We build machine-loading and packing cells, and need a floor-mounted six-axis robot arm to carry pneumatic grippers in them.
Our controller and pendant already exist and stand apart from the arm.

1. Quantity: 1,000 a year.
2. Payload 10 kg, with its centre of gravity 100 mm in front of the arm's flange, at a reach of 1,420 mm from the vertical axis to the wrist centre.
3. Travel each way: base 150°, wrist roll 165°, wrist bend 105°, flange 300°.
4. Speed: at least 180°/s on the three main axes and 280°/s on the wrist axes.
5. Return to a taught point within ±0.05 mm.
6. Hold any pose when power fails. If control fails at full speed, the base rotation must be stopped mechanically.
7. The foot stands on a pedestal top 350 mm square, with four M16 anchors on a 260 mm square. Connections may overhang at the rear.
8. Tool interface to ISO 9409-1-31.5-4-M5.
9. The controller gives motor phases from a 320 V link, 24 V and Ethernet, and expects joint angles over RS-485.
10. Six separately switched air lines at the tool, from one 6 bar supply at the foot.
11. No more than 185 kg complete. Folded, it must fit on a 1,200 × 800 mm pallet.
12. IP54, indoors, 5 to 45 °C.
13. Gear oil is changed with the arm bolted down. Cables are renewed without opening a gearbox.
14. The maker is a machine builder that assembles by hand. It has no permanent metal moulds and no press dies for metal parts.

---

I start from the stretched arm, because it sizes everything behind it. I place the shoulder axis 150 mm in front of the vertical axis and 450 mm up. The link is 610 mm and the forearm 660 mm, with a 20 mm offset at the elbow. The reach is 150 + 610 + 660 = 1,420 mm. The flange lies 80 mm beyond the wrist centre, so the load hangs 1,450 mm from the shoulder and asks 10 × 9.81 × 1.45 = 142 N m. With estimated link masses the shoulder (A2) holds about 430 N m at rest, and the elbow (A3) about 155 N m. The load's lever about the wrist centre is 180 mm, or 18 N m.

**Motors beside the first two axes, not on them**

Cables should rise through the middle of the base axis (A1), where they only twist. A motor on that axis would block them. So the A1 reducer is hollow, and its motor stands 90 mm to the side, driving a wheel of 67 teeth from a pinion of 23.

A2 could have its motor on the axis. But a 6 N m motor on the 41 to 1 reducer gives 246 N m, well under 430. A spur stage of 24 to 77 raises the ratio to 131.5 and the torque to 789 N m before losses. I count on 600 N m continuous and 1,400 N m peak; the reducer is rated 700. A1 then uses the same motor and reducer at 119 to 1. It lifts nothing, and I count on 540 N m for acceleration. A3 needs no passage, so a 3 N m motor sits directly on a 99 to 1 reducer: 297 N m before losses, 230 counted on.

The link could be a fork round both joints. Its second cheek would have to pass outside the A2 motor, which ends 275 mm from the middle plane. I make the link single-sided, on the right, with both motors on the left. It bows out to 190 mm, and its front flank is hollowed so that the forearm can fold beside it. The link is a hollow box, 71 mm thick with 10 mm walls and about 106 mm wide at mid-length. A2's full peak bends it there at 1.4 kN m / 82 cm³ = 17 MPa, or about 51 at a tapped hole; A356-T6 bears about 60 in fatigue. Its 24 M8 screws on Ø119, at 16 kN each and a friction of 0.15, hold 3.4 kN m.

Link, arm housing, forearm and wrist are aluminium A356. In iron at the same walls they would weigh 2.6 times as much, and each kilogram at the elbow costs A2 6 N m. Base and column are ductile iron, because they carry the end stop of A1 and must bend before they break.

**A wrist with wires through its roll axis**

All three wrist motors could stand behind the elbow and drive through nested shafts. Those would fill the centre of the roll axis (A4). I put the A5 and A6 motors across the forearm, 202.5 and 126 mm from the wrist centre, each with a 3 mm pitch belt. The price is live wires through A4. Loose single wires and pairs are clamped 260 mm apart on the axis, so they only twist: 185° / 0.26 m = 710° a metre. The thickest bears 780, which is a thin margin, to be proved by a twist test before release.

A4 is a frameless motor on a hollow shaft with an 80 to 1 strain wave unit. The motor offers 0.75 × 80 = 60 N m, the unit allows 34, and the load asks 18. A2 at its peak tilts the unit's bearing with an estimated 280 N m against an allowed 300.

A5 and A6 use flat strain wave units of 100 and 50 to 1, good for 28 and 17 N m. A5 needs the same 18 N m. A load 100 mm off the flange axis asks 9.8 N m of A6. Both belts run on the right of the fork under one cover. The left cheek comes off, so that the finished wrist slides in from the side.

Every motor has a brake. On A2 it holds 13 × 131.5 = 1,710 N m at the joint.

**Stopping A1**

The loaded, stretched arm brings about 420 J at full speed. A lug on the column meets a block on the base through an acetal buffer, Ø24 × 10. Crushed by 6.5 mm, the buffer pushes back with 420 / 0.0065 = 65 kN on average. I estimate that the lug begins to bend at 70 kN. After such a run the buffer is replaced and the lug inspected.

**Making it without moulds**

The big pieces are sand castings, milled on their seats. They need draft, cored rooms and openings for core prints. The column has five cored rooms and is the hardest casting here. Spur gears are hobbed, case-hardened and ground at the register or bore. Shafts, tubes and flange are turned. Brackets and plates are laser-cut, with bends where needed. Motors, reducers, bearings, belts, valves, clamps and connectors are bought.

**Hoses and cables**

Valves in the base would send six hoses through A1. With the valve terminal on top of the arm housing, one 8 mm hose, a bus cable and a supply cable go up instead. The cables make one loose turn in the base, pass A1, and run in conduit along the link. The elbow turns 300°, so the conduit from the lower link clamp to the arm is 1,004 mm long and slides in the upper clamp. Both conduit loops bend tighter than I like. Their radius must be worked out, and the loops lengthened to suit the conduit maker's limit, before release.

The tool hose ends on a bracket round the flange, so that A6 turns inside it. That bracket stands 1 mm proud of the flange face, and its screw heads 4 mm. A 37 mm adapter therefore carries the tool, and repeats the Ø40 spigot, the M5 holes, the Ø20 bore and the pin hole. A resolver board in the box behind the base turns six resolver signals into RS-485.

**Assembly and service**

The first two reducers go into the column, the column onto the base, and the link and arm housing follow. The forearm's screws are reached with a straight driver through plugged holes at the root of the fork. The bench-built wrist goes in next, then belts, plates and cables. A hose leads A1's oil to a plug at the front of the foot. Plug pairs behind the side plate and under the belt cover let the leads through A4 be renewed on their own.

**Verdicts**

- Reach: met, 1,420 mm. Payload: not yet shown for 10 kg. The adapter uses 37 of the 100 mm in front of the flange. The A4 bearing is nearest its limit, at an estimated 280 of 300 N m. This has to be worked out from the final masses, and A2's peak cut if it grows.
- Travel: ±170°, ±185°, ±120° and ±350°; met. At 120° of bend the hose holder passes the forearm by only about 2 mm. With the arm folded, A3 must open before A4 and A5 run. A gripper's air lines need their own slack for A6.
- Speed: to be tested. The drives are laid out for 210°/s or more on the main axes and 311°/s or more on the wrist. At 210°/s the A2 motor runs at 4,600 rpm, above its rated point of about 3,000; its torque there on 320 V has to be worked out.
- Repeatability: to be tested. The A1 spur stage has 0.18 mm of play, which is 0.18 / 67 / 41 × 1,420 = 0.09 mm at full reach. From both sides, that nearly fills the 0.1 mm allowed, before the reducers' own play. Points must be approached from one side, which the buyer has yet to confirm for the controller.
- Holding: met by calculation. The brakes hold 1,710 N m against 430 on A2, 396 against 155 on A3, and 64 and 60 against 18 on A4 and A5. End stop: missed. The 420 J leave out the motor's spinning rotor, the gear wheel and the reducer's crank. The rotor alone, at an estimated 0.0008 kg m² and 459 rad/s, adds 0.5 × 0.0008 × 459² = 84 J, and (420 + 84) / 0.0065 = 78 kN bends the lug. The A1 buffers must become longer, to take the energy of all three too and still push back with clearly less than 70 kN; their length has to be worked out, and costs some of the 20° that A1 has to spare.
- Foot: 312 of 350 mm square, on the 260 mm pattern; met.
- Tool interface: met at the flange and at the adapter. Without a Ø40 spigot on the adapter, a tool would have to centre in the bore. The sunk screw holes and the pin bush reach up to 15.75 + 5 = 20.75 mm from the axis, just past the spigot's 20. So the holes open its side in four gaps, each under 6 mm wide, and the bush has a flat that keeps it inside.
- Controller connections and six air lines: met, with six valves on one supply.
- Mass: 164 of 185 kg, estimated; met, to be weighed. Folded size: about 700 × 620 mm; met.
- IP54, and motor temperature at 45 °C: to be tested. The wrist motors are shut in and lose heat mainly through their flanges, so their temperature must be calculated first.
- Oil change: met at A1 and A2. A2's lower plug opens little more than 1 mm above the floor of its oil room; 28 mm higher, it would leave about 30 mm of oil standing. To be tested at A3, which has a single plug and needs a second if it drains badly.
- Cables: to be tested. No gearbox is opened, but the plugs must pass the 36 mm bore of A1 one after another. The clamp in the base is screwed from below, so the main cable set needs the arm lifted.
- Tooling: met. Only the foam gasket uses a steel-rule die.
- Quantity: not shown. 1,000 a year is four each working day, and the hours of milling and assembly are still to be added up.

The model that follows still has the short buffers. I hold back its release until they are changed and the new ones have passed their test, the conduit loops suit their maker's limit, and the leads through A4 have passed the twist test.

design.py (build123d, millimetres) builds the pieces and their assembly, and ends with product, the parts list, where each made piece names the folder of its shop programs. Its other words: bodies: what moves as one, the first standing still; joins: how the copies of a body hold; joints: a tree, each at 0 in the pose drawn; couples: gears, screws, belts and cables; order: each copy with the way it comes from, and how far; show: about six seconds of the product at work; stands: false if it is held, hung or bolted down; mounted: what a wall, door or bench holds; yearly: how many are made in a year; spec: the ratings, loads, sizes and flows of such a product; drives: what moves each axis; tools: tool points with their payload; harnesses: wires and cables with their ends, holds and runs, cut to length; tolerances: datums, sizes and fits that matter, by piece. Part 1 of 5:

FILE: design.py
"""Six-axis industrial robot arm, 10 kg at 1420 mm, with its dress pack."""

import math
from functools import cache
from typing import NamedTuple

from build123d import *


# ---- Axes
SHOULDER_X, SHOULDER_Z = 150, 450
LINK, ELBOW_DROP, WRIST_X, FLANGE_X = 610, 20, 660, 80
POSE = {"A1": 0, "A2": -118, "A3": 161, "A4": 0, "A5": 80, "A6": 0}
LIMITS = {"A1": (-170, 170), "A2": (-185, 65), "A3": (-137, 163), "A4": (-185, 185), "A5": (-120, 120), "A6": (-350, 350)}

# ---- Base and connector box
FOOT, FOOT_T, FOOT_R, ANCHOR_PITCH, ANCHOR_D, ANCHOR_WASHER_T = 312, 16, 28, 260, 18, 3
DRUM_R, DRUM_BAND_Z, DRUM_TOP, DRUM_WALL = 154, 234, 257, 12
REAR_X, BOX_W, BOX_Z0, BOX_Z1, BOX_DEPTH, BOX_WALL = -150, 198, 20, 222, 58, 6.5
BOX_FACE, BLOCK_Z = REAR_X - BOX_DEPTH, BOX_Z1 + 2
STOP_R, STOP_Z, STOP_HALF, STOP_TOP = 178, 244, 11, 254
LUG_IN, LUG_OUT, LUG_TIP, LUG_TOP = STOP_R - 14, STOP_R + 16, STOP_Z - 15, 290
SHOULDER_Y, SHOULDER_DRAFT = 111, 1
FLOOR_D, FLOOR_T, FLOOR_RECESS, FLOOR_RING, FLOOR_OPENING = 292, 3, 8, 265, 252  # the cover under the cable room

# ---- Column
PLATE_R, PLATE_Z, FORK_PAD_Y, NECK_TOP, NECK_LEFT, SADDLE_Z = 152, 260, 159, 362, 48, 334
A1_FACE, DECK_Z, DECK_TOP = 236, 283, 296
A1_MOTOR_Z, A2_MOTOR_Y, A3_MOTOR_Y = 375, 70, 4
A1_MOTOR_WAY, A2_MOTOR_WAY = 192, 196
RING_Y, BARREL_R, BARREL_LEFT, BARREL_WIDEST, PLUG_BOSS = -35, 106, 38, -20, 6
# Each tooth is thinned by BACKLASH. Of the mesh's 0.18, the seats and run-out take 0.1 at worst and the quench 0.05; at the joint it is 0.2 minutes of arc
MODULE, WHEEL_FROM, WHEEL_TO, BACKLASH = 2, 24, 42, 0.09
A1_TEETH, A2_TEETH = (23, 67), (24, 77)
CASE_T, OUTPUT_T, CRANK_END = 43, 49, 26

# ---- Link arm, along x from A2
HUB_Y = RING_Y - OUTPUT_T
HUB_R, LINK_WALL, LINK_DRAFT = (86, 70), 10, 3
# The rear flank is one flat arc; the front one is hollowed out for the folded arm, and runs into each hub with a radius
REAR_R, FRONT_Z, FRONT_R, LINK_MID = 4600, -45, 130, 6
HUB_D, RECESS_D, RECESS_Y = (148, 122), (140, 114), (-111, -106)
LINK_BACK = [(-92, -120), (74, -164), (300, -190), (535, -156), (686, -119)]
LINK_BELLY = [(-92, -88), (80, -92), (300, -119), (525, -93), (686, -88)]
LINK_CLAMPS, LINK_CLAMP_TURNS = [(150, -182), (478, -179)], (-12, 0)
LINK_CORE_HOLES, LINK_CORE_D = (210, 420), 36
LINK_CAPS = [Vector(302, -193, -29), Vector(302, -193, 51), Vector(535, -159, -33), Vector(535, -159, 45)]
TYPE_PLATE_AT, TYPE_PLATE_L, TYPE_PLATE_W = Vector(314, -114, 0), 94, 52
LUG_R, A2_LUG_ANGLE, A3_LUG_R, A2_LUG_END, A3_LUG_END = 116, 14, 99, -40, -47

# ---- Arm housing and forearm, along x from A3, on the A4 line. Rows: x, right, left, bottom, top, fullness
ELBOW_R, ELBOW_LEFT, SEAM_X, SIDE_Y = 86, 28, 338, -54
ARM_ROWS = [(10, -32, 22, -98, 62, 0.92), (60, -33, 30, -82, 61, 0.9), (110, -44, 43, -64, 59, 0.88), (160, -50, 49, -56, 57, 0.85),
            (205, -51, 51, -54, 56, 0.8), (250, -52, 52, -53, 54, 0.72), (295, -52, 52, -52, 52, 0.59), (SEAM_X, -52, 52, -52, 52, 0.56)]
FOREARM_X = SEAM_X + 1
FOREARM_ROWS = [(FOREARM_X, -52, 52, -52, 52, 0.56), (380, -60, 54, -53, 53, 0.64), (425, -66, 54, -52, 52, 0.77), (470, -67, 54, -50, 50, 0.87),
                (518, -67, 54, -47, 47, 0.94), (565, -67, 54, -44, 44, 0.98), (612, -67, 54, -41, 41, 1), (WRIST_X, -67, 54, -40, 40, 1)]
COVER_Y, COVER_X, CHEEK_Y, CHEEK_X = -50, 368, 41, 368
FORK_Y, FORK_R, MOTOR_WALL, BELT_FLOOR, FOREARM_PAD, PAD_THREADS = -28, 81, -37, -43, 53.5, (392, 417)
WRIST_R, RIM_CHAMFER, NOSE_D, NOSE_END = 39.5, 2, 76, 69
RATING_AT, RATING_T = Vector(295, -55, 0), 0.8

# ---- Wrist drives
A4_SEAT, A4_FLANGE_T, A4_HOUSING_D, A4_REAR = 322, 4, 78, -65
# The crossed rollers of A4 are those of a ring 60 x 90 x 13, C0 24.3 kN: 900 N m of tilt at rest. A2 at its peak, with 10 kg 100 mm off the flange, asks 280
A4_RING_T, A4_ROLLER_CIRCLE, A4_ROLLER_D, A4_OUTPUT_D = 13, 74, 6, 70
HUB_END, FOREARM_HUB_D, A4_TUBE_D, A4_TUBE_BORE = 392, 58, 22, 17
FLAT_D, FLAT_CASE, FLAT_OUT, FLAT_OUTPUT_D = 70, 20, 25, 54
A5_SEAT, A6_SEAT = CHEEK_Y + 1.5 - FLAT_OUT, 46
BELT_PITCH, BELT_W, PULLEY_W = 3, 6, 8
A5_BELT, A6_BELT = (36, 36, 171), (30, 36, 117)  # teeth of motor pulley, wrist pulley and belt
A5_SPAN, A6_SPAN, A5_BELT_Y, A6_BELT_Y = 202.5, 126, -57, -48
MITRE_TEETH, MITRE_BACK, SHIM_T, CROSS_SHOULDER, CROSS_HEAD_D = 24, 22, 0.5, 42, 19
CROSS_BEARING, FORK_BEARING, FORK_BEARING_Y = (12, 24, 6), (30, 42, 7), -37  # bore, outside, width
A5_STOP, A5_STOP_R, STOP_PIN_D = 122, 29, 6
SMALL_KEY, KEY_SUNK = (2, 2, 6), 1.2

# ---- Dress pack
DECK, DECK_T = 69, 5
DECK_FACE = DECK + DECK_T
GUIDE_X, GUIDE_H, HOSE_H, HOSE_D, CONDUIT_D = (-58, 308), 60, 32, 30, 39
HOSE_Z = DECK_FACE + HOSE_H
SWIVEL_AT, SWIVEL_TURN, SWIVEL_H = (-58, 180), 16, 36
SIDE_T, BULKHEAD_Y, BULKHEAD_Z, BELLY_Z = 2, 20, -88, -67
LOOP_D, SLIDING_BORE = 34, 40
ENTRY_AT, ENTRY_H, ENTRY_TURN, ENTRY_TILT, ENTRY_T = Vector(209, -108, 9), 35, 45, 24, 3
ENTRY_TOP = ENTRY_AT.Z + ENTRY_H + ENTRY_T
# The wrist's hose bracket stands on a collar round the flange, so that A6 turns freely inside it, and its holder passes the forearm at the end of A5
BRACKET_X, BRACKET_Z, BRACKET_T, BRACKET_W, BRACKET_BORE, BRACKET_RING = 77, 53, 4, 46, 56, 72
HOLDER_X, HOLDER_Y, HOLDER_H, HOLDER_HALF, HOLDER_R = 143, 8, 32, 30, 26

# ---- Fits: play of a reducer's spigot, interference of a bearing's ring, gap of a seat with retaining compound
PLAY, PRESS, BOND = 0.02, 0.01, 0.03

# ---- O-rings: cord, and the groove that squeezes it by a quarter
CORD, GROOVE_W, GROOVE_DEPTH = 2, 3, 1.5

# ---- Standard threads and socket heads
PITCH = {3: 0.5, 4: 0.7, 5: 0.8, 6: 1, 8: 1.25, 10: 1.5}
CLEARANCE = {3: 3.4, 4: 4.5, 5: 5.5, 6: 6.6, 8: 9}
HEAD = {3: (5.5, 2.5), 4: (7, 3), 5: (8.5, 4), 6: (10, 5), 8: (13, 6)}

X, Y, Z, ORIGIN = Vector(1, 0, 0), Vector(0, 1, 0), Vector(0, 0, 1), Vector(0, 0, 0)
CUT, KEEP = Mode.SUBTRACT, Mode.INTERSECT


# ======== Features


def facing(at, way):
    """The plane through at that looks along way."""
    across = Y if abs(way.X) > 0.9 else X
    return Plane(at, x_dir=across - way * across.dot(way), z_dir=way)


def polar(radius, angle, centre=(0, 0)):
    return (centre[0] + radius * math.cos(math.radians(angle)), centre[1] + radius * math.sin(math.radians(angle)))


def circle_of(at, way, radius, angles, start=0):
    """Points on a bolt circle: a number of them, evenly spaced, or one at each angle."""
    angles = [360 * k / angles for k in range(angles)] if isinstance(angles, int) else angles
    return [facing(at, way).from_local_coords(polar(radius, start + a)) for a in angles]


def outline(points, radius=0):
    """A polygon with round corners."""
    if sum(a[0] * b[1] - a[1] * b[0] for a, b in zip(points, [*points[1:], points[0]])) < 0:
        points = points[::-1]
    with BuildSketch() as sketch:
        Polygon(*points, align=None)
        if radius:
            fillet(sketch.vertices(), radius)
    return sketch.sketch


def oblong(u0, u1, v0, v1, radius=0):
    return outline([(u0, v0), (u1, v0), (u1, v1), (u0, v1)], radius)


def octagon(side, corner, radius=0):
    a, b = side / 2, side / 2 - corner
    return outline([(a, -b), (a, b), (b, a), (-b, a), (-a, b), (-a, -b), (-b, -a), (b, -a)], radius)


def flare(root, through, tip):
    """The plan of a root that narrows along x between two hollow arcs. Points: x, and half the width there."""
    right = [(x, -half) for x, half in (root, through, tip)]
    with BuildSketch() as plan:
        with BuildLine():
            ThreePointArc(*right)
            Line(right[-1], tip)
            ThreePointArc(tip, through, root)
            Line(root, right[0])
        make_face()
    return plan.sketch


def pad(sketch, plane, height, draft=0, mode=Mode.ADD):
    """Extrudes a sketch from a plane, against its normal if height is negative."""
    face = plane * sketch.face()
    way = plane.z_dir * math.copysign(1, height)
    return extrude(face if face.normal_at().dot(way) > 0 else -face, abs(height), dir=way, taper=draft, mode=mode)


def groove(line, face):
    """An O-ring's groove along the outline of a sketch."""
    with BuildSketch() as band:
        for grow, mode in ((GROOVE_W / 2, Mode.ADD), (-GROOVE_W / 2, CUT)):
            add(Face(line.wire().offset_2d(grow)), mode=mode)
    pad(band.sketch, face, -GROOVE_DEPTH, mode=CUT)


def level(z):
    return Plane.XY.offset(z)


def side(y):
    """Sketch plane with x across and z up."""
    return Plane.XZ.offset(-y)


def front(x):
    """Sketch plane with y across and z up."""
    return Plane.YZ.offset(x)


def turned(profile, at=ORIGIN, way=Z, mode=Mode.ADD):
    """Revolves (radius, height) corners about an axis; a third number rounds that corner."""
    with BuildSketch() as section:
        add(outline([p[:2] for p in profile]))
        for r, h, radius in (p for p in profile if len(p) == 3):
            fillet(section.vertices().sort_by_distance((r, h, 0))[0], radius)
    return revolve(facing(at, way).location * (Plane.XZ * section.sketch), Axis(at, way), mode=mode)


def sleeve(bore, d, z0, z1, at=ORIGIN, way=Z, mode=Mode.ADD):
    return turned([(bore / 2, z0), (d / 2, z0), (d / 2, z1), (bore / 2, z1)], at, way, mode)


def rod(d, z0, z1, at=ORIGIN, way=Z, mode=Mode.ADD):
    return sleeve(0, d, z0, z1, at, way, mode)


def boss(d, at, way, height, draft=3):
    """A cast boss whose face, d across, lies at at."""
    turned([(0, 0), (d / 2, 0), (d / 2 + height * math.tan(math.radians(draft)), -height), (0, -height)], at, way)


def quarters(x, right, left, bottom, top, full):
    """A section across x in four curves, with draft from y = 0. full: 0.55 is an ellipse, 1 nearly square."""
    middle = (bottom + top) / 2
    return [Edge.make_bezier((x, 0, z), (x, full * y, z - math.copysign(0.02 * y, z - middle)), (x, y, middle + full * (z - middle)), (x, y, middle))
            for y, z in ((right, top), (left, top), (left, bottom), (right, bottom))]


def lofted(rows, wall=0):
    return Solid.make_loft([Wire(quarters(x, r + wall, l - wall, b + wall, t - wall, full)) for x, r, l, b, t, full in rows])


class Holes(NamedTuple):
    """Like holes that start at points on a face looking along way. kind: drill (through), blind, flat (bottom), fit (H7) or tap."""

    points: list
    way: Vector
    d: float
    depth: float
    kind: str = "drill"
    fine: float = 0
    drilled: float = 0
    lead: float = 0

    @property
    def pitch(self):
        return self.fine or PITCH[self.d]

    @property
    def core_depth(self):
        return self.drilled or self.depth + 2 * self.pitch

    def section(self):
        r = self.d / 2
        corners = [(0, 0), *([(r + self.lead, 0), (r, -self.lead)] if self.lead else [(r, 0)]), (r, -self.depth)]
        if self.kind == "blind":
            return [*corners, (0, -self.depth - 0.6 * r)]
        if self.kind != "tap" and not self.drilled:
            return [*corners, (0, -self.depth)]
        core = r - (self.pitch / 2 if self.kind == "tap" else 0.1)
        return [*corners, (core, -self.depth), (core, -self.core_depth), (0, -self.core_depth - core * math.tan(math.radians(20)))]

    def threads(self):
        return [{"male": False, "d": self.d, "pitch": self.pitch, "from": list(p), "to": list(Vector(p) - self.way * self.depth)} for p in self.points]


def drill(*patterns):
    for holes in patterns:
        tool = Solid.revolve(Face(Wire.make_polygon([(r, 0, h) for r, h in holes.section()])), 360, Axis.Z)
        add([tool.moved(facing(p, holes.way).location) for p in holes.points], mode=CUT)


class Notch(NamedTuple):
    """A V-groove of 90 degrees in a face that looks along way."""

    at: Vector
    way: Vector
    along: Vector
    length: float = 7
    depth: float = 1.5

    @property
    def ends(self):
        return [self.at + self.along * hand * self.length / 2 for hand in (-1, 1)]


def engrave(*notches):
    for notch in notches:
        with BuildSketch() as mouth:
            SlotCenterToCenter(notch.length, 2 * notch.depth + 0.4)
        pad(mouth.sketch, Plane(notch.at + notch.way * 0.2, x_dir=notch.along, z_dir=notch.way), -notch.depth - 0.15, 45, CUT)


class Bolts(NamedTuple):
    """Socket cap screws whose heads bear at points and look along way; grip is the thickness that they clamp."""

    points: list
    way: Vector
    size: int
    length: int
    grip: float

    def clear(self, depth=0):
        return Holes(self.points, self.way, CLEARANCE[self.size], depth or self.grip)

    def tapped(self, through=0):
        depth = through or math.ceil(self.length - self.grip + 1.5 * PITCH[self.size])
        return Holes([Vector(p) - self.way * self.grip for p in self.points], self.way, self.size, depth, "tap")

    def seats(self, height):
        return Holes([Vector(p) + self.way * height for p in self.points], self.way, HEAD[self.size][0] + 1, height, "flat")

    def moved(self, place):
        return self._replace(points=[spot(place, p) for p in self.points], way=heading(place, self.way))

    def places(self, frame=Location()):
        return [frame * facing(p, self.way).location for p in self.points]


def spot(place, point):
    return (place * Pos(Vector(point))).position


def heading(place, way):
    return spot(place, way) - place.position


def seat(at, way, turn=0):
    return facing(at, way).location * Rot(0, 0, turn)


# ======== Frames

SHOULDER, ELBOW_AT, WRIST_AT = Vector(SHOULDER_X, 0, SHOULDER_Z), Vector(0, 0, -ELBOW_DROP), Vector(WRIST_X, 0, 0)
ON_LINK = Pos(SHOULDER) * Rot(0, POSE["A2"], 0)
ON_ARM = ON_LINK * Pos(LINK, 0, 0) * Rot(0, POSE["A3"], 0) * Pos(-ELBOW_AT)
ON_WRIST = ON_ARM * Pos(WRIST_AT) * Rot(0, POSE["A5"], 0)

A1_MOTOR = Vector(*polar(MODULE * sum(A1_TEETH) / 2, A1_MOTOR_WAY), A1_MOTOR_Z)
A2_MOTOR = side(A2_MOTOR_Y).from_local_coords(polar(MODULE * sum(A2_TEETH) / 2, A2_MOTOR_WAY, (SHOULDER_X, SHOULDER_Z)))
A3_MOTOR = ELBOW_AT + Y * A3_MOTOR_Y
A5_MOTOR, A6_MOTOR = (Vector(WRIST_X - span, MOTOR_WALL, 0) for span in (A5_SPAN, A6_SPAN))
AT_MOTOR = {"A1": seat(A1_MOTOR, Z), "A2": seat(A2_MOTOR, Y, 90), "A3": seat(A3_MOTOR, Y), "A5": seat(A5_MOTOR, Y), "A6": seat(A6_MOTOR, Y, 180)}
AT_GEAR = {"A1": seat(Z * A1_FACE, -Z), "A2": seat(SHOULDER + Y * RING_Y, -Y), "A3": seat(ELBOW_AT + Y * RING_Y, -Y),
           "A4": seat(X * A4_SEAT, X), "A5": seat(Y * A5_SEAT, Y), "A6": seat(X * A6_SEAT, X)}


# ======== Sizes of motors and reducers


class Motor(NamedTuple):
    side: float
    length: float
    spigot: float
    circle: float
    shaft: float
    shaft_length: float
    stator_d: float
    rotor_d: float
    stack: tuple
    brake: tuple
    resolver: tuple
    bearing: tuple  # bore, outside, width
    seal: tuple = ()  # of the shaft, where the motor's face closes an oil room

    @property
    def front_bearing(self):
        return 1 + (self.seal[2] if self.seal else 0)


LARGE_MOTOR = Motor(124, 205, 110, 130, 24, 50, 96, 58, (35, 109), (122, 146), (176, 196), (25, 52, 15), (25, 40, 7))
ELBOW_MOTOR = Motor(92, 205, 80, 100, 19, 40, 72, 44, (32, 110), (122, 146), (176, 196), (20, 47, 14), (20, 35, 7))
WRIST_MOTOR = Motor(50, 84, 40, 60, 8, 23, 45, 27, (13, 45), (52, 64), (73, 81), (10, 26, 6))
MOTOR_FLANGE, MOTOR_BODY, PLUG_L = 12, 158, 62


class Cycloid(NamedTuple):
    d: float
    spigot: float
    output_d: float
    pins: int
    pin_circle: float
    pin_d: float
    throw: float
    post_circle: float
    post_d: float
    journal: float
    cam: float
    bore: float
    case_bolts: Bolts
    output_bolts: Bolts


LARGE_GEAR = Cycloid(198, 166, 140, 42, 158, 6, 1.2, 114, 16, 66, 80, 48,
                     Bolts(circle_of(Z * CASE_T, Z, 91, 32), Z, 6, 55, CASE_T), Bolts(circle_of(Z * (OUTPUT_T + 27), Z, 59.5, 24), Z, 8, 40, 27))
ELBOW_GEAR = Cycloid(162, 134, 114, 100, 127, 2, 0.45, 90, 14, 44, 58, 0,
                     Bolts(circle_of(Z * CASE_T, Z, 75, 28), Z, 5, 55, CASE_T), Bolts(circle_of(Z * (OUTPUT_T + 22), Z, 48, 18), Z, 8, 35, 22))
POSTS, DISC_T, DISC_Z, PILOT, OUTPUT_RING = 8, 8.4, (10.4, 19.2), 3, 76
TUBE_D, TUBE_BORE, SHELF_Z = 45, 40, A1_FACE - OUTPUT_T - 27

# ======== Screwed joints, each in the frame of its link, or of its motor, reducer or clamp

WHEEL_BOLTS = Bolts(circle_of(Z * -34, -Z, 28.5, 8), -Z, 5, 16, 8)
PINION_BOLT = Bolts([Z * -62], -Z, 8, 30, 12)
LARGE_MOTOR_BOLTS = Bolts(circle_of(Z * MOTOR_FLANGE, Z, LARGE_MOTOR.circle / 2, 4, 45), Z, 8, 25, MOTOR_FLANGE)
ELBOW_MOTOR_BOLTS = Bolts(circle_of(Z * MOTOR_FLANGE, Z, ELBOW_MOTOR.circle / 2, 4, 45), Z, 6, 20, MOTOR_FLANGE)
# The wrist motors' screws stand in slots; washers keep their heads from denting these, so that the belts can be set again
SLOT_WASHER_T, WRIST_MOTOR_TAPPED = 0.8, 8
WRIST_MOTOR_GRIP = MOTOR_WALL - BELT_FLOOR + SLOT_WASHER_T
WRIST_MOTOR_BOLTS = Bolts(circle_of(Z * -WRIST_MOTOR_GRIP, -Z, WRIST_MOTOR.circle / 2, 4, 45), -Z, 4, 14, WRIST_MOTOR_GRIP)
TUBE_BOLTS = Bolts(circle_of(Z * (SHELF_Z - 6), -Z, 33, 4, 45), -Z, 5, 16, 6)
A4_CASE_BOLTS = Bolts(circle_of(Z * A4_RING_T, Z, 44.5, 16), Z, 3, 25, A4_RING_T + A4_FLANGE_T)
A4_OUTPUT_BOLTS = Bolts(circle_of(Z * (HUB_END - A4_SEAT), Z, 23, 8, 22.5), Z, 4, 60, HUB_END - FOREARM_X - 2)
A4_BRAKE_BOLTS = Bolts(circle_of(Z * (A4_REAR - 34), -Z, 23.5, 3, 30), -Z, 3, 40, 34)
FLAT_CASE_BOLTS = Bolts(circle_of(Z * FLAT_CASE, Z, 31.5, (50, 77, 103, 130, 230, 257, 283, 310)), Z, 3, 25, FLAT_CASE)
A6_GRIP = BRACKET_X + BRACKET_T - A6_SEAT
A6_CASE_BOLTS = Bolts([p + Z * (A6_GRIP - FLAT_CASE) for p in FLAT_CASE_BOLTS.points], Z, 3, 40, A6_GRIP)
A5_OUTPUT_BOLTS = Bolts(circle_of(Z * (FLAT_OUT + 7), Z, 23.5, 10), Z, 3, 12, 7)
FLANGE_BOLTS = Bolts(circle_of(Z * (FLAT_OUT + 3), Z, 23.5, 10), Z, 3, 8, 3)  # countersunk
CHEEK_BOLTS = Bolts([(x, CHEEK_Y + 4, hand * z) for x, z in ((380, 22), (484, 36.5), (558, 34.5), (578, 33.5)) for hand in (1, -1)], Y, 4, 12, 4)
# The wrist itself centres the cheek, by its trunnion in the fork bearing and its reducer in the cheek's register; one dowel in a slot clocks it
CHEEK_DOWEL, DOWEL_SLOT = Vector(380, CHEEK_Y, 0), 4.05
COVER_BOLTS = Bolts([(WRIST_X + 30, COVER_Y - 5, 0), *[(x, COVER_Y - 5, hand * z) for x, z in ((376, 14), (508, 35), (586, 32), (WRIST_X, 30)) for hand in (1, -1)]], -Y, 3, 12, 5)
BOX_BOLTS = Bolts([(REAR_X - 20, y, z) for y, z in ((-87, 32), (0, 32), (87, 32), (-87, 210), (87, 210))], -X, 5, 30, 20)
HOOD_Z, HOOD_T = 349.5, 2
HOOD_BOLTS = Bolts([(-131, 52, HOOD_Z), (-80, 106, HOOD_Z)], Z, 5, 10, HOOD_T)
SIDE_BOLTS = Bolts([(x, SIDE_Y - SIDE_T, z) for x in (123, 271) for z in (-33, 33)], -Y, 4, 10, SIDE_T)
ENTRY_BOLTS = Bolts([(x, SIDE_Y - SIDE_T - ENTRY_T, 35) for x in (182, 212)], -Y, 4, 12, SIDE_T + ENTRY_T)
DECK_BOLTS = Bolts([(x, y, DECK_FACE) for x in (56, 250) for y in (-22, 14)], Z, 5, 16, DECK_T)
BELLY_BOLTS = Bolts([(x, -4, BELLY_Z - SIDE_T) for x in (146, 232)], -Z, 5, 10, SIDE_T)
VALVE_T = 3
VALVE_Z = DECK_FACE + VALVE_T
VALVE_SUPPLY = Vector(167, 116, DECK_FACE)  # the valves' supply is plugged in from below
VALVE_PLATE_BOLTS = Bolts([(x, 31, VALVE_Z) for x in (80, 150, 220)], Z, 5, 8, VALVE_T)
VALVE_BOLTS = Bolts([(x, y, VALVE_Z + 8) for x, y in ((69, 54), (69, 130), (192, 54), (192, 76))], Z, 4, 16, 8 + VALVE_T)
ADAPTER_L, ADAPTER_GRIP, TOOL_CIRCLE = 37, 19, 31.5  # ISO 9409-1-31.5-4-M5
# The adapter's screws are sunk below its face, so that a tool lies flat on it
TOOL_BOLTS = Bolts(circle_of(X * (FLANGE_X + ADAPTER_GRIP), X, TOOL_CIRCLE / 2, 4, 45), X, 5, 25, ADAPTER_GRIP)

# Clamps stand on z = 0, with the hose along x
CLAMP_H, BUNDLE_H = 30, 22
CLAMP_BOLTS = Bolts([(0, y, 12) for y in (-33, 33)], Z, 5, 20, 12)
SADDLE_BOLTS = Bolts([(x, 0, 3) for x in (-20, 20)], Z, 5, 12, 3)
BUNDLE_BOLTS = Bolts([(0, y, -10) for y in (-22, 22)], -Z, 5, 20, 10)
GUIDE_BOLTS = Bolts([(0, y, GUIDE_H - 5) for y in (-26, 26)], Z, 5, 60, GUIDE_H - 5)
SWIVEL_BOLTS = Bolts([(0, y, 11) for y in (-30, 30)], Z, 5, 16, 11)
ENTRY_HOLDER_BOLTS = Bolts([(0, y, -ENTRY_T) for y in (-23, 23)], -Z, 5, 12, ENTRY_T)
WRIST_HOLDER_BOLTS = Bolts([(0, y, -BRACKET_T) for y in (-22, 22)], -Z, 5, 12, BRACKET_T)
LEDGE_Z = 40
FLOOR_BOLTS = Bolts(circle_of(Z * (FLOOR_RECESS - FLOOR_T), -Z, FLOOR_D / 2 - 5, 8, 22.5), -Z, 4, 10, FLOOR_T)
AT_BUNDLE = seat((-106, 0, LEDGE_Z), Z, 35)  # it points into the loose turn
AT_COLUMN_CLAMPS = [seat((*polar(122, a), 294), Z, a - 90) for a in (78, 48)]
AT_LINK_CLAMPS = [seat((x, y, LINK_MID), -Y, turn) for (x, y), turn in zip(LINK_CLAMPS, LINK_CLAMP_TURNS)]
AT_ENTRY = seat(ENTRY_AT + Z * ENTRY_H, -Z, -90 - ENTRY_TURN)
AT_ENTRY_BALL = AT_ENTRY * Pos(0, 0, ENTRY_H) * Rot(0, -ENTRY_TILT, 0)
AT_GUIDES = [Pos(x, 0, DECK_FACE) for x in GUIDE_X]
AT_DECK_SWIVEL = seat((*SWIVEL_AT, DECK_FACE), Z, SWIVEL_TURN)
AT_WRIST_HOLDER = seat((HOLDER_X, HOLDER_Y, BRACKET_Z), Z, -90)
AT_BOARD = Plane((REAR_X - 8, 0, 182), x_dir=-Y, z_dir=-X).location
BOARD_L, BOARD_W, BOARD_T = 146, 64, 1.6
BOARD_HOLES = [(x, y) for x in (-68, 0, 68) for y in (-14, 27)]
BOARD_SOCKET_X = [*[19.2 * (k - 2.5) for k in range(6)], 64, -64]
BOARD_BOLTS = Bolts([(x, y, BOARD_T) for x, y in BOARD_HOLES], Z, 3, 6, BOARD_T)
BUNDLE_D, WRIST_BUNDLE_D = 25, 10
GROMMET_AT, GROMMET_D, GROMMET_BORE = Vector(198, SIDE_Y, -6), 25, 12
AT_NECK_GLAND, GLAND_T, GLAND_HOLE = seat((-16, 52, 331), Y), 10, 40
GLAND_BOLTS = Bolts([(x, y, GLAND_T) for x in (-27, 27) for y in (-15, 15)], Z, 4, 16, GLAND_T)

# Earth screws, each with its serrated washer as its grip
FLANK = {hand: (Y * hand).rotate(Axis.X, hand * SHOULDER_DRAFT) for hand in (1, -1)}


def on_flank(x, hand, z):
    """A point on a drafted side of the base's rear block."""
    return Vector(x, hand * (SHOULDER_Y - (z - 10) * math.tan(math.radians(SHOULDER_DRAFT))), z)


BAR_X, BAR_HALF, BAR_H, BAR_WAYS = -92, 52, 12, 10
BAR_BOLTS = Bolts([(BAR_X, y, SHELF_Z - BAR_H) for y in (-BAR_HALF, BAR_HALF)], -Z, 5, 20, BAR_H)
ARM_EARTH = Bolts([(184, -76, ENTRY_TOP + 0.8)], Z, 4, 6, 0.8)
LINK_EARTH = Bolts([(245, -191.8, 30)], -Y, 4, 8, 0.8)
FOREARM_EARTH = Bolts([(389, BELT_FLOOR - 0.8, 0)], -Y, 4, 8, 0.8)
# On three bosses behind the side plate: the clamp that holds the wrist's leads on the axis of A4, and the screw of their earth lead
LEAD_CLAMP_X, LEAD_BOSS_Y = 127, 12
LEAD_CLAMP_BOLTS = Bolts([(143, LEAD_BOSS_Y - 4, z) for z in (-12, 12)], -Y, 4, 12, 4)
INNER_EARTH = Bolts([(176, 2 * LEAD_BOSS_Y - 0.8, -14)], -Y, 4, 8, 0.8)
BOX_EARTH = Bolts([(BOX_FACE + 13.8, 8, 100)], X, 4, 6, 0.8)
SITE_EARTH = Bolts([on_flank(-132, 1, 40) + FLANK[1] * 0.8], FLANK[1], 4, 8, 0.8)
FLANK_BOLTS = [Bolts([on_flank(-108, hand, 213)], FLANK[hand], 4, 6, 0) for hand in (1, -1)]
RIVETS = [RATING_AT + (x, 0, z) for x in (-4.5, 4.5) for z in (-21, 21)]
LINK_RIVETS = [TYPE_PLATE_AT + (x * (TYPE_PLATE_L / 2 - 4), 0, z * (TYPE_PLATE_W / 2 - 4)) for x in (-1, 1) for z in (-1, 1)]

# Mastering: on each axis the pin of a cartridge faces a notch in the next link when the axis stands at this angle. A6 has two marks
MASTERING = {"A1": -36, "A2": -110, "A3": 90, "A4": 0, "A5": 0}
GAUGE_GAP, GAUGE_PIN, GAUGE_THREAD, GAUGE_CAP, LAND_D, LAND_DEPTH = 1, 4, 10, 4, 14, 0.8
A1_GAUGE_R, A2_GAUGE_R, A4_GAUGE = 165, 119, Vector(340.7, *polar(61, -34))
A2_GAUGE_ANGLE = A2_LUG_ANGLE - MASTERING["A2"]
# Where each cartridge looks at the other link, and the way back to its cap
GAUGES = {"A1": (Vector(*polar(A1_GAUGE_R, 180 - MASTERING["A1"]), STOP_TOP), Z),
          "A2": (side(A2_LUG_END).from_local_coords(polar(A2_GAUGE_R, A2_GAUGE_ANGLE, (SHOULDER_X, SHOULDER_Z))), Y),
          "A3": (Vector(0, A3_LUG_END, -ELBOW_DROP - A3_LUG_R), Y), "A4": (A4_GAUGE, -X),
          "A5": (WRIST_AT + (RIM_CHAMFER / 2 - WRIST_R, CHEEK_Y - 1 - RIM_CHAMFER / 2, 0), (Y - X).normalized())}
NOTCHES = {name: Notch(at - way * LAND_DEPTH, way, along) for name, at, way, along in (
    ("A1", Vector(-A1_GAUGE_R, 0, STOP_TOP), Z, X), ("A2", Vector(A2_GAUGE_R, A2_LUG_END, 0).rotate(Axis.Y, -A2_LUG_ANGLE), Y, X.rotate(Axis.Y, -A2_LUG_ANGLE)),
    ("A3", Vector(LINK - A3_LUG_R, A3_LUG_END, 0), Y, X), ("A4", A4_GAUGE, -X, Vector(0, A4_GAUGE.Y, A4_GAUGE.Z).normalized()))}


def land(axis):
    """The spot face round a notch."""
    notch = NOTCHES[axis]
    return Holes([notch.at + notch.way * (LAND_DEPTH + 1)], notch.way, LAND_D, LAND_DEPTH + 1, "flat")


def on_gauge(axis, height):
    at, way = GAUGES[axis]
    return at + way * height


# Buffers, plugs and caps: where each seats, and the way it looks
BUFFER_D, BUFFER_H = 20, 8
# The A1 buffers meet the block at 170.2 degrees. The stretched arm with 10 kg brings 420 J at full speed: a buffer is crushed by 6.5 mm, at 65 kN
# on average, and is renewed afterwards. Lug and block are ductile iron, and bend before they break.
# The motor's spinning rotor adds about 77 J, which makes 76 kN and bends the lug: these buffers are too short, and longer ones have to be worked out
CRUSH_D, CRUSH_H, CRUSH_SEAT, CRUSH_PEG = 24, 10, 9, 8
A1_BUFFERS = [(Vector(STOP_R, hand * CRUSH_SEAT, STOP_Z), Y * hand) for hand in (1, -1)]
A2_BUFFERS = [(Vector(LUG_R, -58, hand * 20).rotate(Axis.Y, -A2_LUG_ANGLE), (Z * hand).rotate(Axis.Y, -A2_LUG_ANGLE)) for hand in (1, -1)]
A3_BUFFERS = [(Vector(LINK - A3_LUG_R, -70, hand * 17), Z * hand) for hand in (1, -1)]
A2_PLUGS = [(Vector(x, BARREL_LEFT + PLUG_BOSS, z), Y) for x, z in ((146, 515), (150, 360))]  # the lower one drains the room to its floor
A1_FILLER = Vector(-14, -56, NECK_TOP - 5)
COLUMN_PLUGS = [*A2_PLUGS, (A1_FILLER, Z)]
ARM_PLUG = (A3_MOTOR - X * 56, Y)  # beside the motor, clear of the case screws
# A hose leads from the sump of A1 to the drain plug at the foot
A1_SUMP, A1_DRAIN, DRAIN_WALL = Vector(32.5, 0, SHELF_Z), Vector(DRUM_R - 0.3, 0, 30), 20
SHOULDER_CAPS, SHOULDER_CAP_H = [Vector(-136, y, BOX_Z1 - 4) for y in (-96, 96)], 8  # the stop lug passes 3 above them


def sockets(spots, d, depth, fine=0, drilled=0):
    return [Holes([p], way, d, depth, "tap", fine, drilled) for p, way in spots]


def spigot_seat(place, d, depth, hand=1):
    """A centring bore with the step for a 2 mm O-ring at its mouth."""
    at, way = [place.position], heading(place, Z * hand)
    return [Holes(at, way, d + 5.4, 1.5, "flat"), Holes([at[0] - way * 1.5], way, d, depth - 1.5, "fit", lead=0.3)]


# ======== Outer bodies of the castings


@cache
def base_skin():
    with BuildPart() as blend:
        turned([(0, FOOT_T), (DRUM_R + 11, FOOT_T), (DRUM_R + 11, FOOT_T + 0.2), (DRUM_R - 0.5, FOOT_T + 0.2, 11), (DRUM_R - 1.5, FOOT_T + 14), (0, FOOT_T + 14)])
        pad(oblong(5 - FOOT / 2, FOOT / 2 - 5, 5 - FOOT / 2, FOOT / 2 - 5), level(FOOT_T), 20, 10, KEEP)
    with BuildPart() as skin:
        pad(oblong(-FOOT / 2, FOOT / 2, -FOOT / 2, FOOT / 2, FOOT_R), level(0), FOOT_T, 3)
        fillet(skin.edges().group_by(Axis.Z)[-1], 4)
        turned([(0, 10), (DRUM_R, 10), (DRUM_R - 4, DRUM_BAND_Z), (DRUM_R - 5, DRUM_BAND_Z + 1), (DRUM_R - 5.5, DRUM_TOP - 1.5), (DRUM_R - 7, DRUM_TOP), (0, DRUM_TOP)])
        add(blend.part)
        pad(oblong(REAR_X, -80, -SHOULDER_Y, SHOULDER_Y, 8), level(10), BOX_Z1 - 8, SHOULDER_DRAFT)
        pad(oblong(-BOX_W / 2 - 2, BOX_W / 2 + 2, 12, BOX_Z1 + 1, 8), front(REAR_X), 10)
        pad(oblong(-110, 110, FOOT_T, BOX_Z1 + 2), front(REAR_X), -10, mode=CUT)
        # Stop block of A1; its root spreads into the drum, inside the circle that the lug sweeps
        pad(outline([(-140, BLOCK_Z), (-STOP_R, BLOCK_Z), (-STOP_R - 13, BLOCK_Z + 6), (-STOP_R - 13, STOP_TOP), (-140, STOP_TOP)], 3), side(STOP_HALF), 2 * STOP_HALF)
        pad(Rot(0, 0, 180) * flare((128, 72), (152, 29), (LUG_IN - 2, STOP_HALF + 4)), level(BLOCK_Z), STOP_TOP - BLOCK_Z)
    return skin.part


def gland_outline(grow=0):
    return oblong(-34 - grow, 34 + grow, -24 - grow, 24 + grow, 9 + grow)


def gland_pad():
    """The pad of the cable entry runs down into the turntable."""
    return oblong(-35, 35, -25, 40, 10)


def gauge_lug():
    return Pos(SHOULDER_X, SHOULDER_Z) * Rot(0, 0, A2_GAUGE_ANGLE) * outline([(96, -16), (A2_GAUGE_R + 9, -8), (A2_GAUGE_R + 9, 8), (96, 16)], 6)


def stop_lug():
    """A hook whose arched head flares into the turntable."""
    plan, tip = flare((104, 100), (160, 28), (LUG_OUT + 1, STOP_HALF + 3)), STOP_HALF - 0.6
    with BuildPart() as lug:
        for height in (35, -35):
            pad(plan, level(PLATE_Z), height, 2)
        with BuildSketch(front(100)) as tee:
            add(outline([(-tip, LUG_TIP - 1), (tip, LUG_TIP - 1), (STOP_HALF, PLATE_Z), (80, PLATE_Z), (80, 300), (-80, 300), (-80, PLATE_Z), (-STOP_HALF, PLATE_Z)]))
            fillet(tee.vertices().sort_by_distance((0, PLATE_Z, 0))[:2], 5)
            with Locations((0, LUG_TOP - 150)):
                Circle(150, mode=KEEP)
        extrude(amount=100, mode=KEEP)
        with BuildSketch(side(80)) as hook:
            add(outline([(100, PLATE_Z), (LUG_IN, PLATE_Z), (LUG_IN + 0.6, LUG_TIP), (LUG_OUT - 0.6, LUG_TIP), (LUG_OUT, PLATE_Z), (LUG_OUT - 1, LUG_TOP + 1), (100, LUG_TOP + 1)]))
            fillet(hook.vertices().group_by(Axis.Y)[0], 12)
            for corner, radius in (((LUG_OUT, LUG_TOP), 24), ((LUG_IN, PLATE_Z), 5)):
                fillet(hook.vertices().sort_by_distance(corner)[0], radius)
        extrude(amount=160, mode=KEEP)
    return lug.part


def rounded_pad(sketch, plane, height, draft, radius):
    """A pad whose far edge is rounded."""
    with BuildPart() as block:
        pad(sketch, plane, height, draft)
        fillet(block.faces().sort_by(Axis(plane.origin, plane.z_dir * height))[-1].edges(), radius)
    return block.part


def column_neck():
    """The turntable, and on it the pedestal of the A1 motor and the neck, with their blends."""
    with BuildSketch() as plan:
        add(outline([(-80, -76), (60, -76), (97, -30), (97, 2), (52, NECK_LEFT), (-80, NECK_LEFT)], 30))
        with Locations((A1_MOTOR.X, A1_MOTOR.Y)):
            Circle(61)
        fillet([v for v in plan.vertices() if abs(math.dist((v.X, v.Y), (A1_MOTOR.X, A1_MOTOR.Y)) - 61) < 0.01 and abs(v.Y - A1_MOTOR.Y) > 30], 30)
    with BuildPart() as neck:
        add(rounded_pad(plan.sketch, level(270), NECK_TOP - 270, 2, 13))
        turned([(0, PLATE_Z), (PLATE_R + 33, PLATE_Z), (PLATE_R + 33, 274), (40, 305), (0, 305)])
        slope = neck.faces().sort_by_distance((0, 140, 290))[0]
        fillet([e for e in slope.edges() if e.bounding_box().min.Z > 275], 16)
        turned([(0, 340), (57.5, 340), (57, NECK_TOP + 2), (0, NECK_TOP + 2)], (A1_MOTOR.X, A1_MOTOR.Y, 0))
        turned([(0, PLATE_Z), (PLATE_R, PLATE_Z), (PLATE_R - 1.5, NECK_TOP + 2), (0, NECK_TOP + 2)], mode=KEEP)
        # The rim is rounded wherever the pedestal's blend doesn't reach it
        with BuildSketch(Plane.XZ.rotated((0, 0, A1_MOTOR_WAY + 34))):
            with Locations((PLATE_R - 7, 275.4)):
                Rectangle(10, 10, align=Align.MIN)
                Circle(7, mode=CUT)
        revolve(axis=Axis.Z, revolution_arc=292, mode=CUT)
    return neck.part


def fork_pad(hand):
    """Its sides flare into the turntable's rim, and its top runs out in the turntable's slope."""
    half = [(104, 80), (104, 104), (76, 128), (74, FORK_PAD_Y + 1.5), (42, FORK_PAD_Y + 1.5), (30, FORK_PAD_Y - 4)]
    with BuildSketch() as plan:
        add(outline([(x, hand * y) for x, y in (*half, *[(-x, y) for x, y in half[::-1]])]))
        for (x, y), radius in zip(half[2:], (24, 8, 14, 20)):
            fillet([plan.vertices().sort_by_distance((way * x, hand * y, 0))[0] for way in (1, -1)], radius)
    return rounded_pad(plan.sketch, level(PLATE_Z), 27, 2, 6)


def horn():
    """A round-nosed rib across the barrel, which sinks into it toward the motor's side."""
    with BuildPart() as rib:
        for y, tip, half in ((BARREL_WIDEST - 10, 108, 26), (BARREL_WIDEST - 6, 116, 36), (BARREL_WIDEST, 119, 42), (5, 115, 36), (30, 101, 24)):
            foot = math.sqrt(97**2 - half**2)
            flank = [Vector(p).rotate(Axis.Z, 52) + (SHOULDER_X, SHOULDER_Z) for p in ((foot, -half), (tip + (tip - foot) / 3, 0), (foot, half))]
            with BuildSketch(side(y)):
                with BuildLine():
                    Bezier(*flank, weights=[1, 3, 1])
                    Line(flank[-1], flank[0])
                make_face()
        loft()
    return rib.part


@cache
def column_skin():
    motor_xy = (A1_MOTOR.X, A1_MOTOR.Y, 0)
    centre = (SHOULDER_X, SHOULDER_Z)
    motor_flange = Pos(A2_MOTOR.X, A2_MOTOR.Z) * octagon(124, 10, 4)
    with BuildSketch() as behind_barrel:
        with Locations(centre):
            Circle(BARREL_R - 1)
        add(motor_flange, mode=KEEP)
    with BuildPart() as skin:
        # Turntable, with the ring of the A1 reducer, the pads for the lifting forks, the mastering ear and the stop lug
        add(column_neck())
        turned([(0, A1_FACE), (101, A1_FACE), (103, PLATE_Z, 4), (110, PLATE_Z), (110, PLATE_Z + 5), (0, PLATE_Z + 5)])
        for hand in (1, -1):
            add(fork_pad(hand))
        pad(oblong(-200, 200, -FORK_PAD_Y, FORK_PAD_Y), level(A1_FACE), 200, mode=KEEP)
        add(rounded_pad(outline([(-130, -50), (-146, -98), (-128, -116), (-80, -110)], 10), level(PLATE_Z), 19, 2, 4))
        add(rounded_pad(Rot(0, 0, -46) * outline([(126, -26), (PLATE_R + 6, -10), (PLATE_R + 6, 10), (126, 26)], 7), level(PLATE_Z), 22, 2, 5))
        add(stop_lug())
        # Sump under the A1 pinion, and flange of its motor
        turned([(0, 250), (37, 250, 3), (39, 270), (0, 270)], motor_xy)
        pad(Pos(motor_xy) * octagon(124, 10, 4), level(NECK_TOP), A1_MOTOR_Z - NECK_TOP, 1)
        # Gear barrel of A2, with the motor's lobe and its webs, the horn, the mastering lug and the stop saddle
        turned([(0, RING_Y), (BARREL_R - 2.5, RING_Y), (BARREL_R + 0.5, BARREL_WIDEST, 40), (BARREL_R - 2, BARREL_LEFT, 20), (0, BARREL_LEFT)], SHOULDER, Y)
        turned([(0, -98), (44, -98, 12), (60, -30), (60, -10), (0, -10)], A2_MOTOR, Y)
        pad(motor_flange, side(A2_MOTOR_Y), 20)
        pad(behind_barrel.sketch, side(A2_MOTOR_Y - 10), 60)
        add(rounded_pad(outline([(5, 340), (92, 334), (150, 350), (150, 420), (20, 420)], 12), side(-28), -58, 0, 8))
        pad(outline([(9, 358), (104, 358), (104, 420), (20, 420)]), side(A2_MOTOR_Y - 19), 24)
        add(horn())
        pad(gauge_lug(), side(A2_LUG_END + 14.5), 8.5)
        add(rounded_pad(outline([polar(94, 215, centre), polar(130, 215, centre), (60, SADDLE_Z), polar(126, 293, centre), polar(94, 293, centre)], 6), side(BARREL_WIDEST), 52, 0, 5))
        turned([(0, 0), (102, 0), (104, 60), (0, 60)], SHOULDER + Y * RING_Y, -Y, CUT)
        # Pads of the conduit clamps and the cable entry, posts of the cable hood, bosses of the A2 oil plugs
        for place in AT_COLUMN_CLAMPS:
            add(rounded_pad(oblong(-32, 32, -15, 16, 7), Plane(place).offset(-20), 20, 2, 2.5))
        for p in HOOD_BOLTS.tapped().points:
            boss(13, p, Z, 70, 2)
        pad(gland_pad(), Plane(AT_NECK_GLAND), -12)
        for p, way in A2_PLUGS:
            boss(24, p, way, PLUG_BOSS + 20)
    return skin.part


def link_plan(inset):
    """The link arm seen along its axes: two hubs, the rear arc that touches both, and the straight front with its two blends."""
    near, far = (r + REAR_R for r in HUB_R)
    cx = (near**2 - far**2 + LINK**2) / (2 * LINK)
    rear, hubs = Vector(cx, math.sqrt(near**2 - cx**2)), (Vector(0, 0), Vector(LINK, 0))
    with BuildSketch() as plan:
        with BuildLine():
            rear_ends, front_ends = [], []
            for hub, r, hand in zip(hubs, HUB_R, (1, -1)):
                blend = hub + (hand * math.sqrt((r + FRONT_R) ** 2 - (FRONT_Z - FRONT_R) ** 2), FRONT_Z - FRONT_R)
                a, b = (hub + (centre - hub).normalized() * (r - inset) for centre in (rear, blend))
                rear_ends.append(a)
                front_ends.append(blend + Y * (FRONT_R + inset))
                ThreePointArc(a, hub - X * hand * (r - inset), b)
                RadiusArc(b, front_ends[-1], hand * (FRONT_R + inset))
            RadiusArc(*rear_ends, -REAR_R - inset)
            Line(*front_ends)
        make_face()
    return plan.sketch

def link_bow(inset):
    back, belly = [(x, y + inset) for x, y in LINK_BACK], [(x, y - inset) for x, y in LINK_BELLY]
    with BuildSketch() as bow:
        with BuildLine():
            Spline(*back)
            Spline(*belly, tangents=[(1, 0), (1, -0.06), (1, 0), (1, 0.09), (1, 0)])
            Line(back[0], belly[0])
            Line(back[-1], belly[-1])
        make_face()
    return bow.sketch


def type_plate_outline(grow=0):
    with BuildSketch() as plate:
        with Locations((TYPE_PLATE_AT.X, 0)):
            RectangleRounded(TYPE_PLATE_L + 2 * grow, TYPE_PLATE_W + 2 * grow, 2 + grow)
    return plate.sketch


@cache
def link_skin():
    with BuildPart() as skin:
        pad(link_plan(0), side(HUB_Y), 120, LINK_DRAFT)
        pad(link_bow(0), level(-100), 200, mode=KEEP)
        fillet(skin.faces().sort_by_distance((LINK / 2, -300, 0))[0].edges(), 9)
        fillet(skin.faces().sort_by_distance((LINK / 2, -110, 0))[0].edges(), 8)
        for x, hub, d, y in zip((0, LINK), HUB_D, RECESS_D, RECESS_Y):
            boss(hub, (x, HUB_Y + PILOT, 0), Y, 17)
            turned([(0, -9), (d / 2 - 30, -9, 8), (d / 2 - 21, 2), (d / 2, 2), (d / 2 + 2, 70), (0, 70)], (x, y, 0), -Y, CUT)
        for x, y in LINK_CLAMPS:
            pad(oblong(x - 18, x + 18, LINK_MID - 42, LINK_MID + 42, 6), side(y + 18), 18, 3)
        for p in LINK_CAPS:
            boss(15, p, -Y, 14, 8)
        boss(14, LINK_EARTH.tapped().points[0], -Y, 14, 8)
        pad(type_plate_outline(3), side(TYPE_PLATE_AT.Y - 6), -6, 15)
        # Lugs that carry the buffers and the mastering notches of A2 and A3
        pad(Rot(0, 0, A2_LUG_ANGLE) * oblong(LUG_R - 13, LUG_R + 14, -20, 20, 4), side(-110), -110 - A2_LUG_END)
        pad(oblong(LINK - A3_LUG_R - 13, LINK - A3_LUG_R + 12, -17, 17, 4), side(-110), -110 - A3_LUG_END)
    return skin.part


@cache
def arm_skin():
    centre = (0, -ELBOW_DROP)
    with BuildPart() as skin:
        add(lofted(ARM_ROWS))
        turned([(0, RING_Y), (ELBOW_R - 2, RING_Y), (ELBOW_R, 0), (ELBOW_R - 2, ELBOW_LEFT, 8), (0, ELBOW_LEFT)], ELBOW_AT, Y)
        turned([(0, 0), (ELBOW_R - 2, 0), (ELBOW_R + 2, 10), (0, 10)], ELBOW_AT + Y * RING_Y, -Y, CUT)
        turned([(0, A3_MOTOR_Y + 2), (69, A3_MOTOR_Y + 2), (73, 70), (0, 70)], ELBOW_AT, Y, CUT)
        # Frame of the side window, pad of the rating plate, stop lug of A3
        pad(oblong(114, 280, -42, 42, 10), side(-20), -20 - SIDE_Y, 2)
        pad(oblong(RATING_AT.X - 10, RATING_AT.X + 10, -27, 27, 4), side(-40), -40 - RATING_AT.Y, 3)
        pad(outline([polar(93, -1, centre), polar(112, -1, centre), polar(112, 27, centre), polar(93, 27, centre)], 3), side(-25), 55, 1)
        for p in DECK_BOLTS.tapped().points:
            boss(16, p, Z, 26)
        for p in BELLY_BOLTS.tapped().points:
            boss(16, p, -Z, 18)
        # Lugs of the mastering cartridges of A3 and A4
        lug = [(-12, ELBOW_R - 2), (RING_Y, ELBOW_R - 2), (A3_LUG_END + 6, 89), (A3_LUG_END + 6, A3_LUG_R + 9), (A3_LUG_END + 14.5, A3_LUG_R + 9), (A3_LUG_END + 14.5, 91)]
        pad(outline([(y, -ELBOW_DROP - r) for y, r in lug], 2), front(-9), 18)
        pad(oblong(A4_GAUGE.X - 15, A4_GAUGE.X - 4, A4_GAUGE.Z - 10, A4_GAUGE.Z + 10, 3), side(30), -30, 1.5)
    return skin.part


@cache
def forearm_skin():
    """Forearm, belt cover and fork cheek as one body."""
    right, left = quarters(*FOREARM_ROWS[-1])[:2]
    with BuildPart() as skin:
        add(lofted(FOREARM_ROWS))
        revolve(Face(Wire([right, left, Edge.make_line(left @ 1, right @ 1)])), Axis(WRIST_AT, Y), 180)
    return skin.part


def fork_gap():
    """The room that the wrist sweeps."""
    reach = -NOSE_D / 2 - 2
    turned([(0, FORK_Y), (36, FORK_Y), (39, reach), (FORK_R, reach, 16), (FORK_R, 20, 20), (FORK_R - 14, CHEEK_Y + 2), (0, CHEEK_Y + 2)], WRIST_AT, Y, CUT)


NOSE_PLUG = Vector(39, 35.5, 25)


@cache
def wrist_skin():
    with BuildPart() as skin:
        turned([(0, 5), (26, 5), (27.5, 20), (NOSE_D / 2, 38, 8), (NOSE_D / 2, NOSE_END), (0, NOSE_END)], way=X)
        turned([(0, FORK_Y + 1), (WRIST_R, FORK_Y + 1, 3.5), (WRIST_R, CHEEK_Y - 1), (0, CHEEK_Y - 1)], way=Y)
        pad(oblong(NOSE_PLUG.X - 8, NOSE_PLUG.X + 8, 14, NOSE_PLUG.Y + 1.5, 3), level(0), NOSE_PLUG.Z + 8, 1.5)
    return skin.part


# ======== Castings: the cored rooms, the machined features, the pieces
# The foundry heat-treats the aluminium castings to T6 before they are machined


@cache
def base_rooms():
    """The room under the shelf with its window to the connector box, and the room of the A1 reducer."""
    inside = DRUM_R - DRUM_WALL
    with BuildPart() as lower:
        turned([(0, -10), (FLOOR_OPENING / 2, -10), (FLOOR_OPENING / 2, 14, 4), (inside, 26, 6), (inside - 3, SHELF_Z + 3, 8), (78, SHELF_Z + 3), (74, SHELF_Z - 2), (0, SHELF_Z - 2)])
        pad(oblong(-170, -86, -34, 34, 8), level(LEDGE_Z), -12, mode=CUT)
        for p in BAR_BOLTS.tapped().points:
            rod(14, -2, 10, p, mode=CUT)
        rod(20, -DRAIN_WALL, 0, A1_DRAIN, X, CUT)
        pad(oblong(-78, 78, LEDGE_Z, 146, 14), front(REAR_X - 80), 140)
    with BuildPart() as upper:
        hub = A1_FACE - OUTPUT_T + PILOT
        turned([(0, hub), (78, hub), (84, SHELF_Z + 17, 5), (inside - 4, SHELF_Z + 17, 8), (inside - 5, DRUM_TOP + 10), (0, DRUM_TOP + 10)])
        pad(outline([(-150, -75), (-112, -75), (-118, 0), (-112, 75), (-150, 75)]), level(SHELF_Z), STOP_Z + 2 - SHELF_Z, 2, CUT)  # backing of the stop block
    return lower.part, upper.part


ANCHORS = [(x * ANCHOR_PITCH / 2, y * ANCHOR_PITCH / 2) for x in (-1, 1) for y in (-1, 1)]
BASE_CUTS = [
    Holes([(x, y, 0) for x, y in ANCHORS], -Z, ANCHOR_D, FOOT_T),
    Holes([(138, y, 0) for y in (-95, 95)], -Z, 10, 8, "fit", drilled=9, lead=0.5),  # locating pins
    Holes([ORIGIN], -Z, FLOOR_D + 1, FLOOR_RECESS, "flat"), FLOOR_BOLTS.tapped(),
    Holes([Z * (SHELF_Z - 2)], -Z, 138, 2, "flat"),
    BUNDLE_BOLTS.moved(AT_BUNDLE).seats(2), BUNDLE_BOLTS.moved(AT_BUNDLE).clear(),
    Holes([p - Z * 2 for p in BAR_BOLTS.tapped().points], -Z, 16, 2, "flat"),
    Holes([Z * (A1_FACE - OUTPUT_T + PILOT)], Z, LARGE_GEAR.output_d, PILOT, "fit", lead=0.5),
    Holes([Z * (A1_FACE - OUTPUT_T)], Z, OUTPUT_RING - 4, 2, "flat"), *sockets([(A1_SUMP, -Z)], 6, 8, 0, 26),  # oil sump
    Holes([Z * (A1_FACE - OUTPUT_T - 2)], Z, TUBE_D + 1, 25, "fit"),
    Holes([Z * SHELF_Z], -Z, TUBE_D + 6.4, 1.5, "flat"),
    LARGE_GEAR.output_bolts.moved(AT_GEAR["A1"]).clear(),
    TUBE_BOLTS.tapped(), BAR_BOLTS.tapped(), BOX_BOLTS.tapped(),
    Holes([spot(AT_BOARD, (x, y, -8)) for x, y in BOARD_HOLES], -X, 3, 9, "tap"),
    Holes([p + Z * 7 for p in SHOULDER_CAPS], Z, 18, 7, "flat"), Holes(SHOULDER_CAPS, Z, 8, 10, "tap"), land("A1"),
    Holes([A1_DRAIN], X, 10, DRAIN_WALL + 2.5, "tap", 1), SITE_EARTH.tapped(), *[bolts.tapped() for bolts in FLANK_BOLTS],
]


def make_base():
    with BuildPart() as base:
        add(base_skin())
        add(base_rooms(), mode=CUT)
        drill(*BASE_CUTS)
        sleeve(FLOOR_RING + CORD - GROOVE_W, FLOOR_RING + CORD + GROOVE_W, FLOOR_RECESS, FLOOR_RECESS + GROOVE_DEPTH, mode=CUT)
        engrave(NOTCHES["A1"])
    return base.part


def make_base_cover():
    with BuildPart() as cover:
        rod(FLOOR_D, FLOOR_RECESS - FLOOR_T, FLOOR_RECESS)
        drill(FLOOR_BOLTS.clear())
    return cover.part


@cache
def column_rooms():
    """The cable way, and the oil rooms of the wheels and pinions of A1 and A2, each with its prints."""
    with BuildPart() as first:
        turned([(0, A1_FACE - 30), (76, A1_FACE - 30), (78, A1_FACE), (77, DECK_Z, 5), (0, DECK_Z)])
    with BuildPart() as first_pinion:
        turned([(0, 256), (31, 256, 4), (32, 300, 6), (47, 312, 6), (48, A1_MOTOR_Z + 3), (46, A1_MOTOR_Z + 55), (0, A1_MOTOR_Z + 55)], (A1_MOTOR.X, A1_MOTOR.Y, 0))
    with BuildPart() as way:
        pad(outline([(-30, -40), (0, -40), (0, -62), (54, -62), (84, -26), (84, -4), (44, 38), (-56, 38), (-30, 6)], 9), level(DECK_TOP), 56, 1)
        fillet(way.edges().group_by(Axis.Z)[-1], 6)
        rod(GLAND_HOLE, -30, 40, AT_NECK_GLAND.position, Y)
        rod(TUBE_BORE, A1_FACE - 30, DECK_TOP + 1)
    with BuildPart() as second:
        turned([(0, RING_Y - 90), (79, RING_Y - 90), (79, -14, 3), (96, -8, 8), (95, BARREL_LEFT - 10, 12), (0, BARREL_LEFT - 10)], SHOULDER, Y)
    with BuildPart() as second_pinion:
        turned([(0, -85), (32, -85, 4), (48, -40, 10), (48, 25), (0, 25)], A2_MOTOR, Y)
    return way.part, first.part, first_pinion.part, second.part, second_pinion.part


SADDLE_HOLES = [p for place in AT_COLUMN_CLAMPS for p in SADDLE_BOLTS.moved(place).points]
COLUMN_CUTS = [
    *[cut for axis, depth in (("A1", 17), ("A2", 23)) for cut in (
        *spigot_seat(AT_GEAR[axis], LARGE_GEAR.spigot, 6), LARGE_GEAR.case_bolts.moved(AT_GEAR[axis]).tapped(),
        *spigot_seat(AT_MOTOR[axis], LARGE_MOTOR.spigot, 5), LARGE_MOTOR_BOLTS.moved(AT_MOTOR[axis]).tapped(depth))],
    Holes([SHOULDER + Y * (RING_Y + 6)], -Y, MODULE * (A2_TEETH[1] + 2) + 4, 22, "flat"),  # the throat that the A2 wheel passes
    Holes([Z * DECK_Z], -Z, 62, 8, "fit", lead=0.8), Holes([Z * (DECK_Z + 8)], -Z, TUBE_D + 3, DECK_TOP - DECK_Z - 8, "flat"),
    *[Holes([(x, hand * FORK_PAD_Y, 273) for x in (-56, 56)], Y * hand, 10, 16, "tap") for hand in (1, -1)],
    *sockets(A2_PLUGS, 10, 12, 1, 29), Holes([A1_FILLER + Z * 5], Z, 16, 5, "flat"),
    Holes([(p.X, p.Y, PLATE_Z) for p in SADDLE_HOLES], -Z, 8, 22, "flat"), Holes([(p.X, p.Y, PLATE_Z + 22) for p in SADDLE_HOLES], -Z, 5, 14, "tap"), HOOD_BOLTS.tapped(),
    Holes([on_gauge("A1", 25)], Z, 14, 10.5, "flat"), Holes([on_gauge("A1", 6)], -Z, 8, 12, "tap"), Holes([on_gauge("A2", 6)], -Y, 8, 12, "tap"),
    *[Holes([p + way * 4], way, CRUSH_D + 1, 4, "flat") for p, way in A1_BUFFERS], Holes([A1_BUFFERS[0][0]], Y, CRUSH_PEG, 2 * CRUSH_SEAT, "fit"),
    *sockets([(A1_FILLER, Z)], 10, 12, 1, A1_FILLER.Z - DECK_Z + 1), GLAND_BOLTS.moved(AT_NECK_GLAND).tapped(),
]


def make_column():
    with BuildPart() as column:
        add(column_skin())
        add(column_rooms(), mode=CUT)
        drill(*COLUMN_CUTS)
    return column.part


@cache
def link_room():
    """The hollow behind the two core holes. Its walls are"""
    with BuildPart() as room:
        pad(link_plan(LINK_WALL), side(HUB_Y), 120, LINK_DRAFT)
        pad(link_bow(LINK_WALL), level(-100), 200, mode=KEEP)
        for x, d in zip((0, LINK), RECESS_D):
            rod(d + 2 * LINK_WALL + 6, 0, 250, (x, 0, 0), -Y, CUT)
        fillet(room.edges(), 6)
        for x in LINK_CORE_HOLES:
            rod(LINK_CORE_D, 25, 145, (x, 0, LINK_MID), -Y)
    return room.part


AT_HUBS = [seat((x, RING_Y, 0), -Y) for x in (0, LINK)]
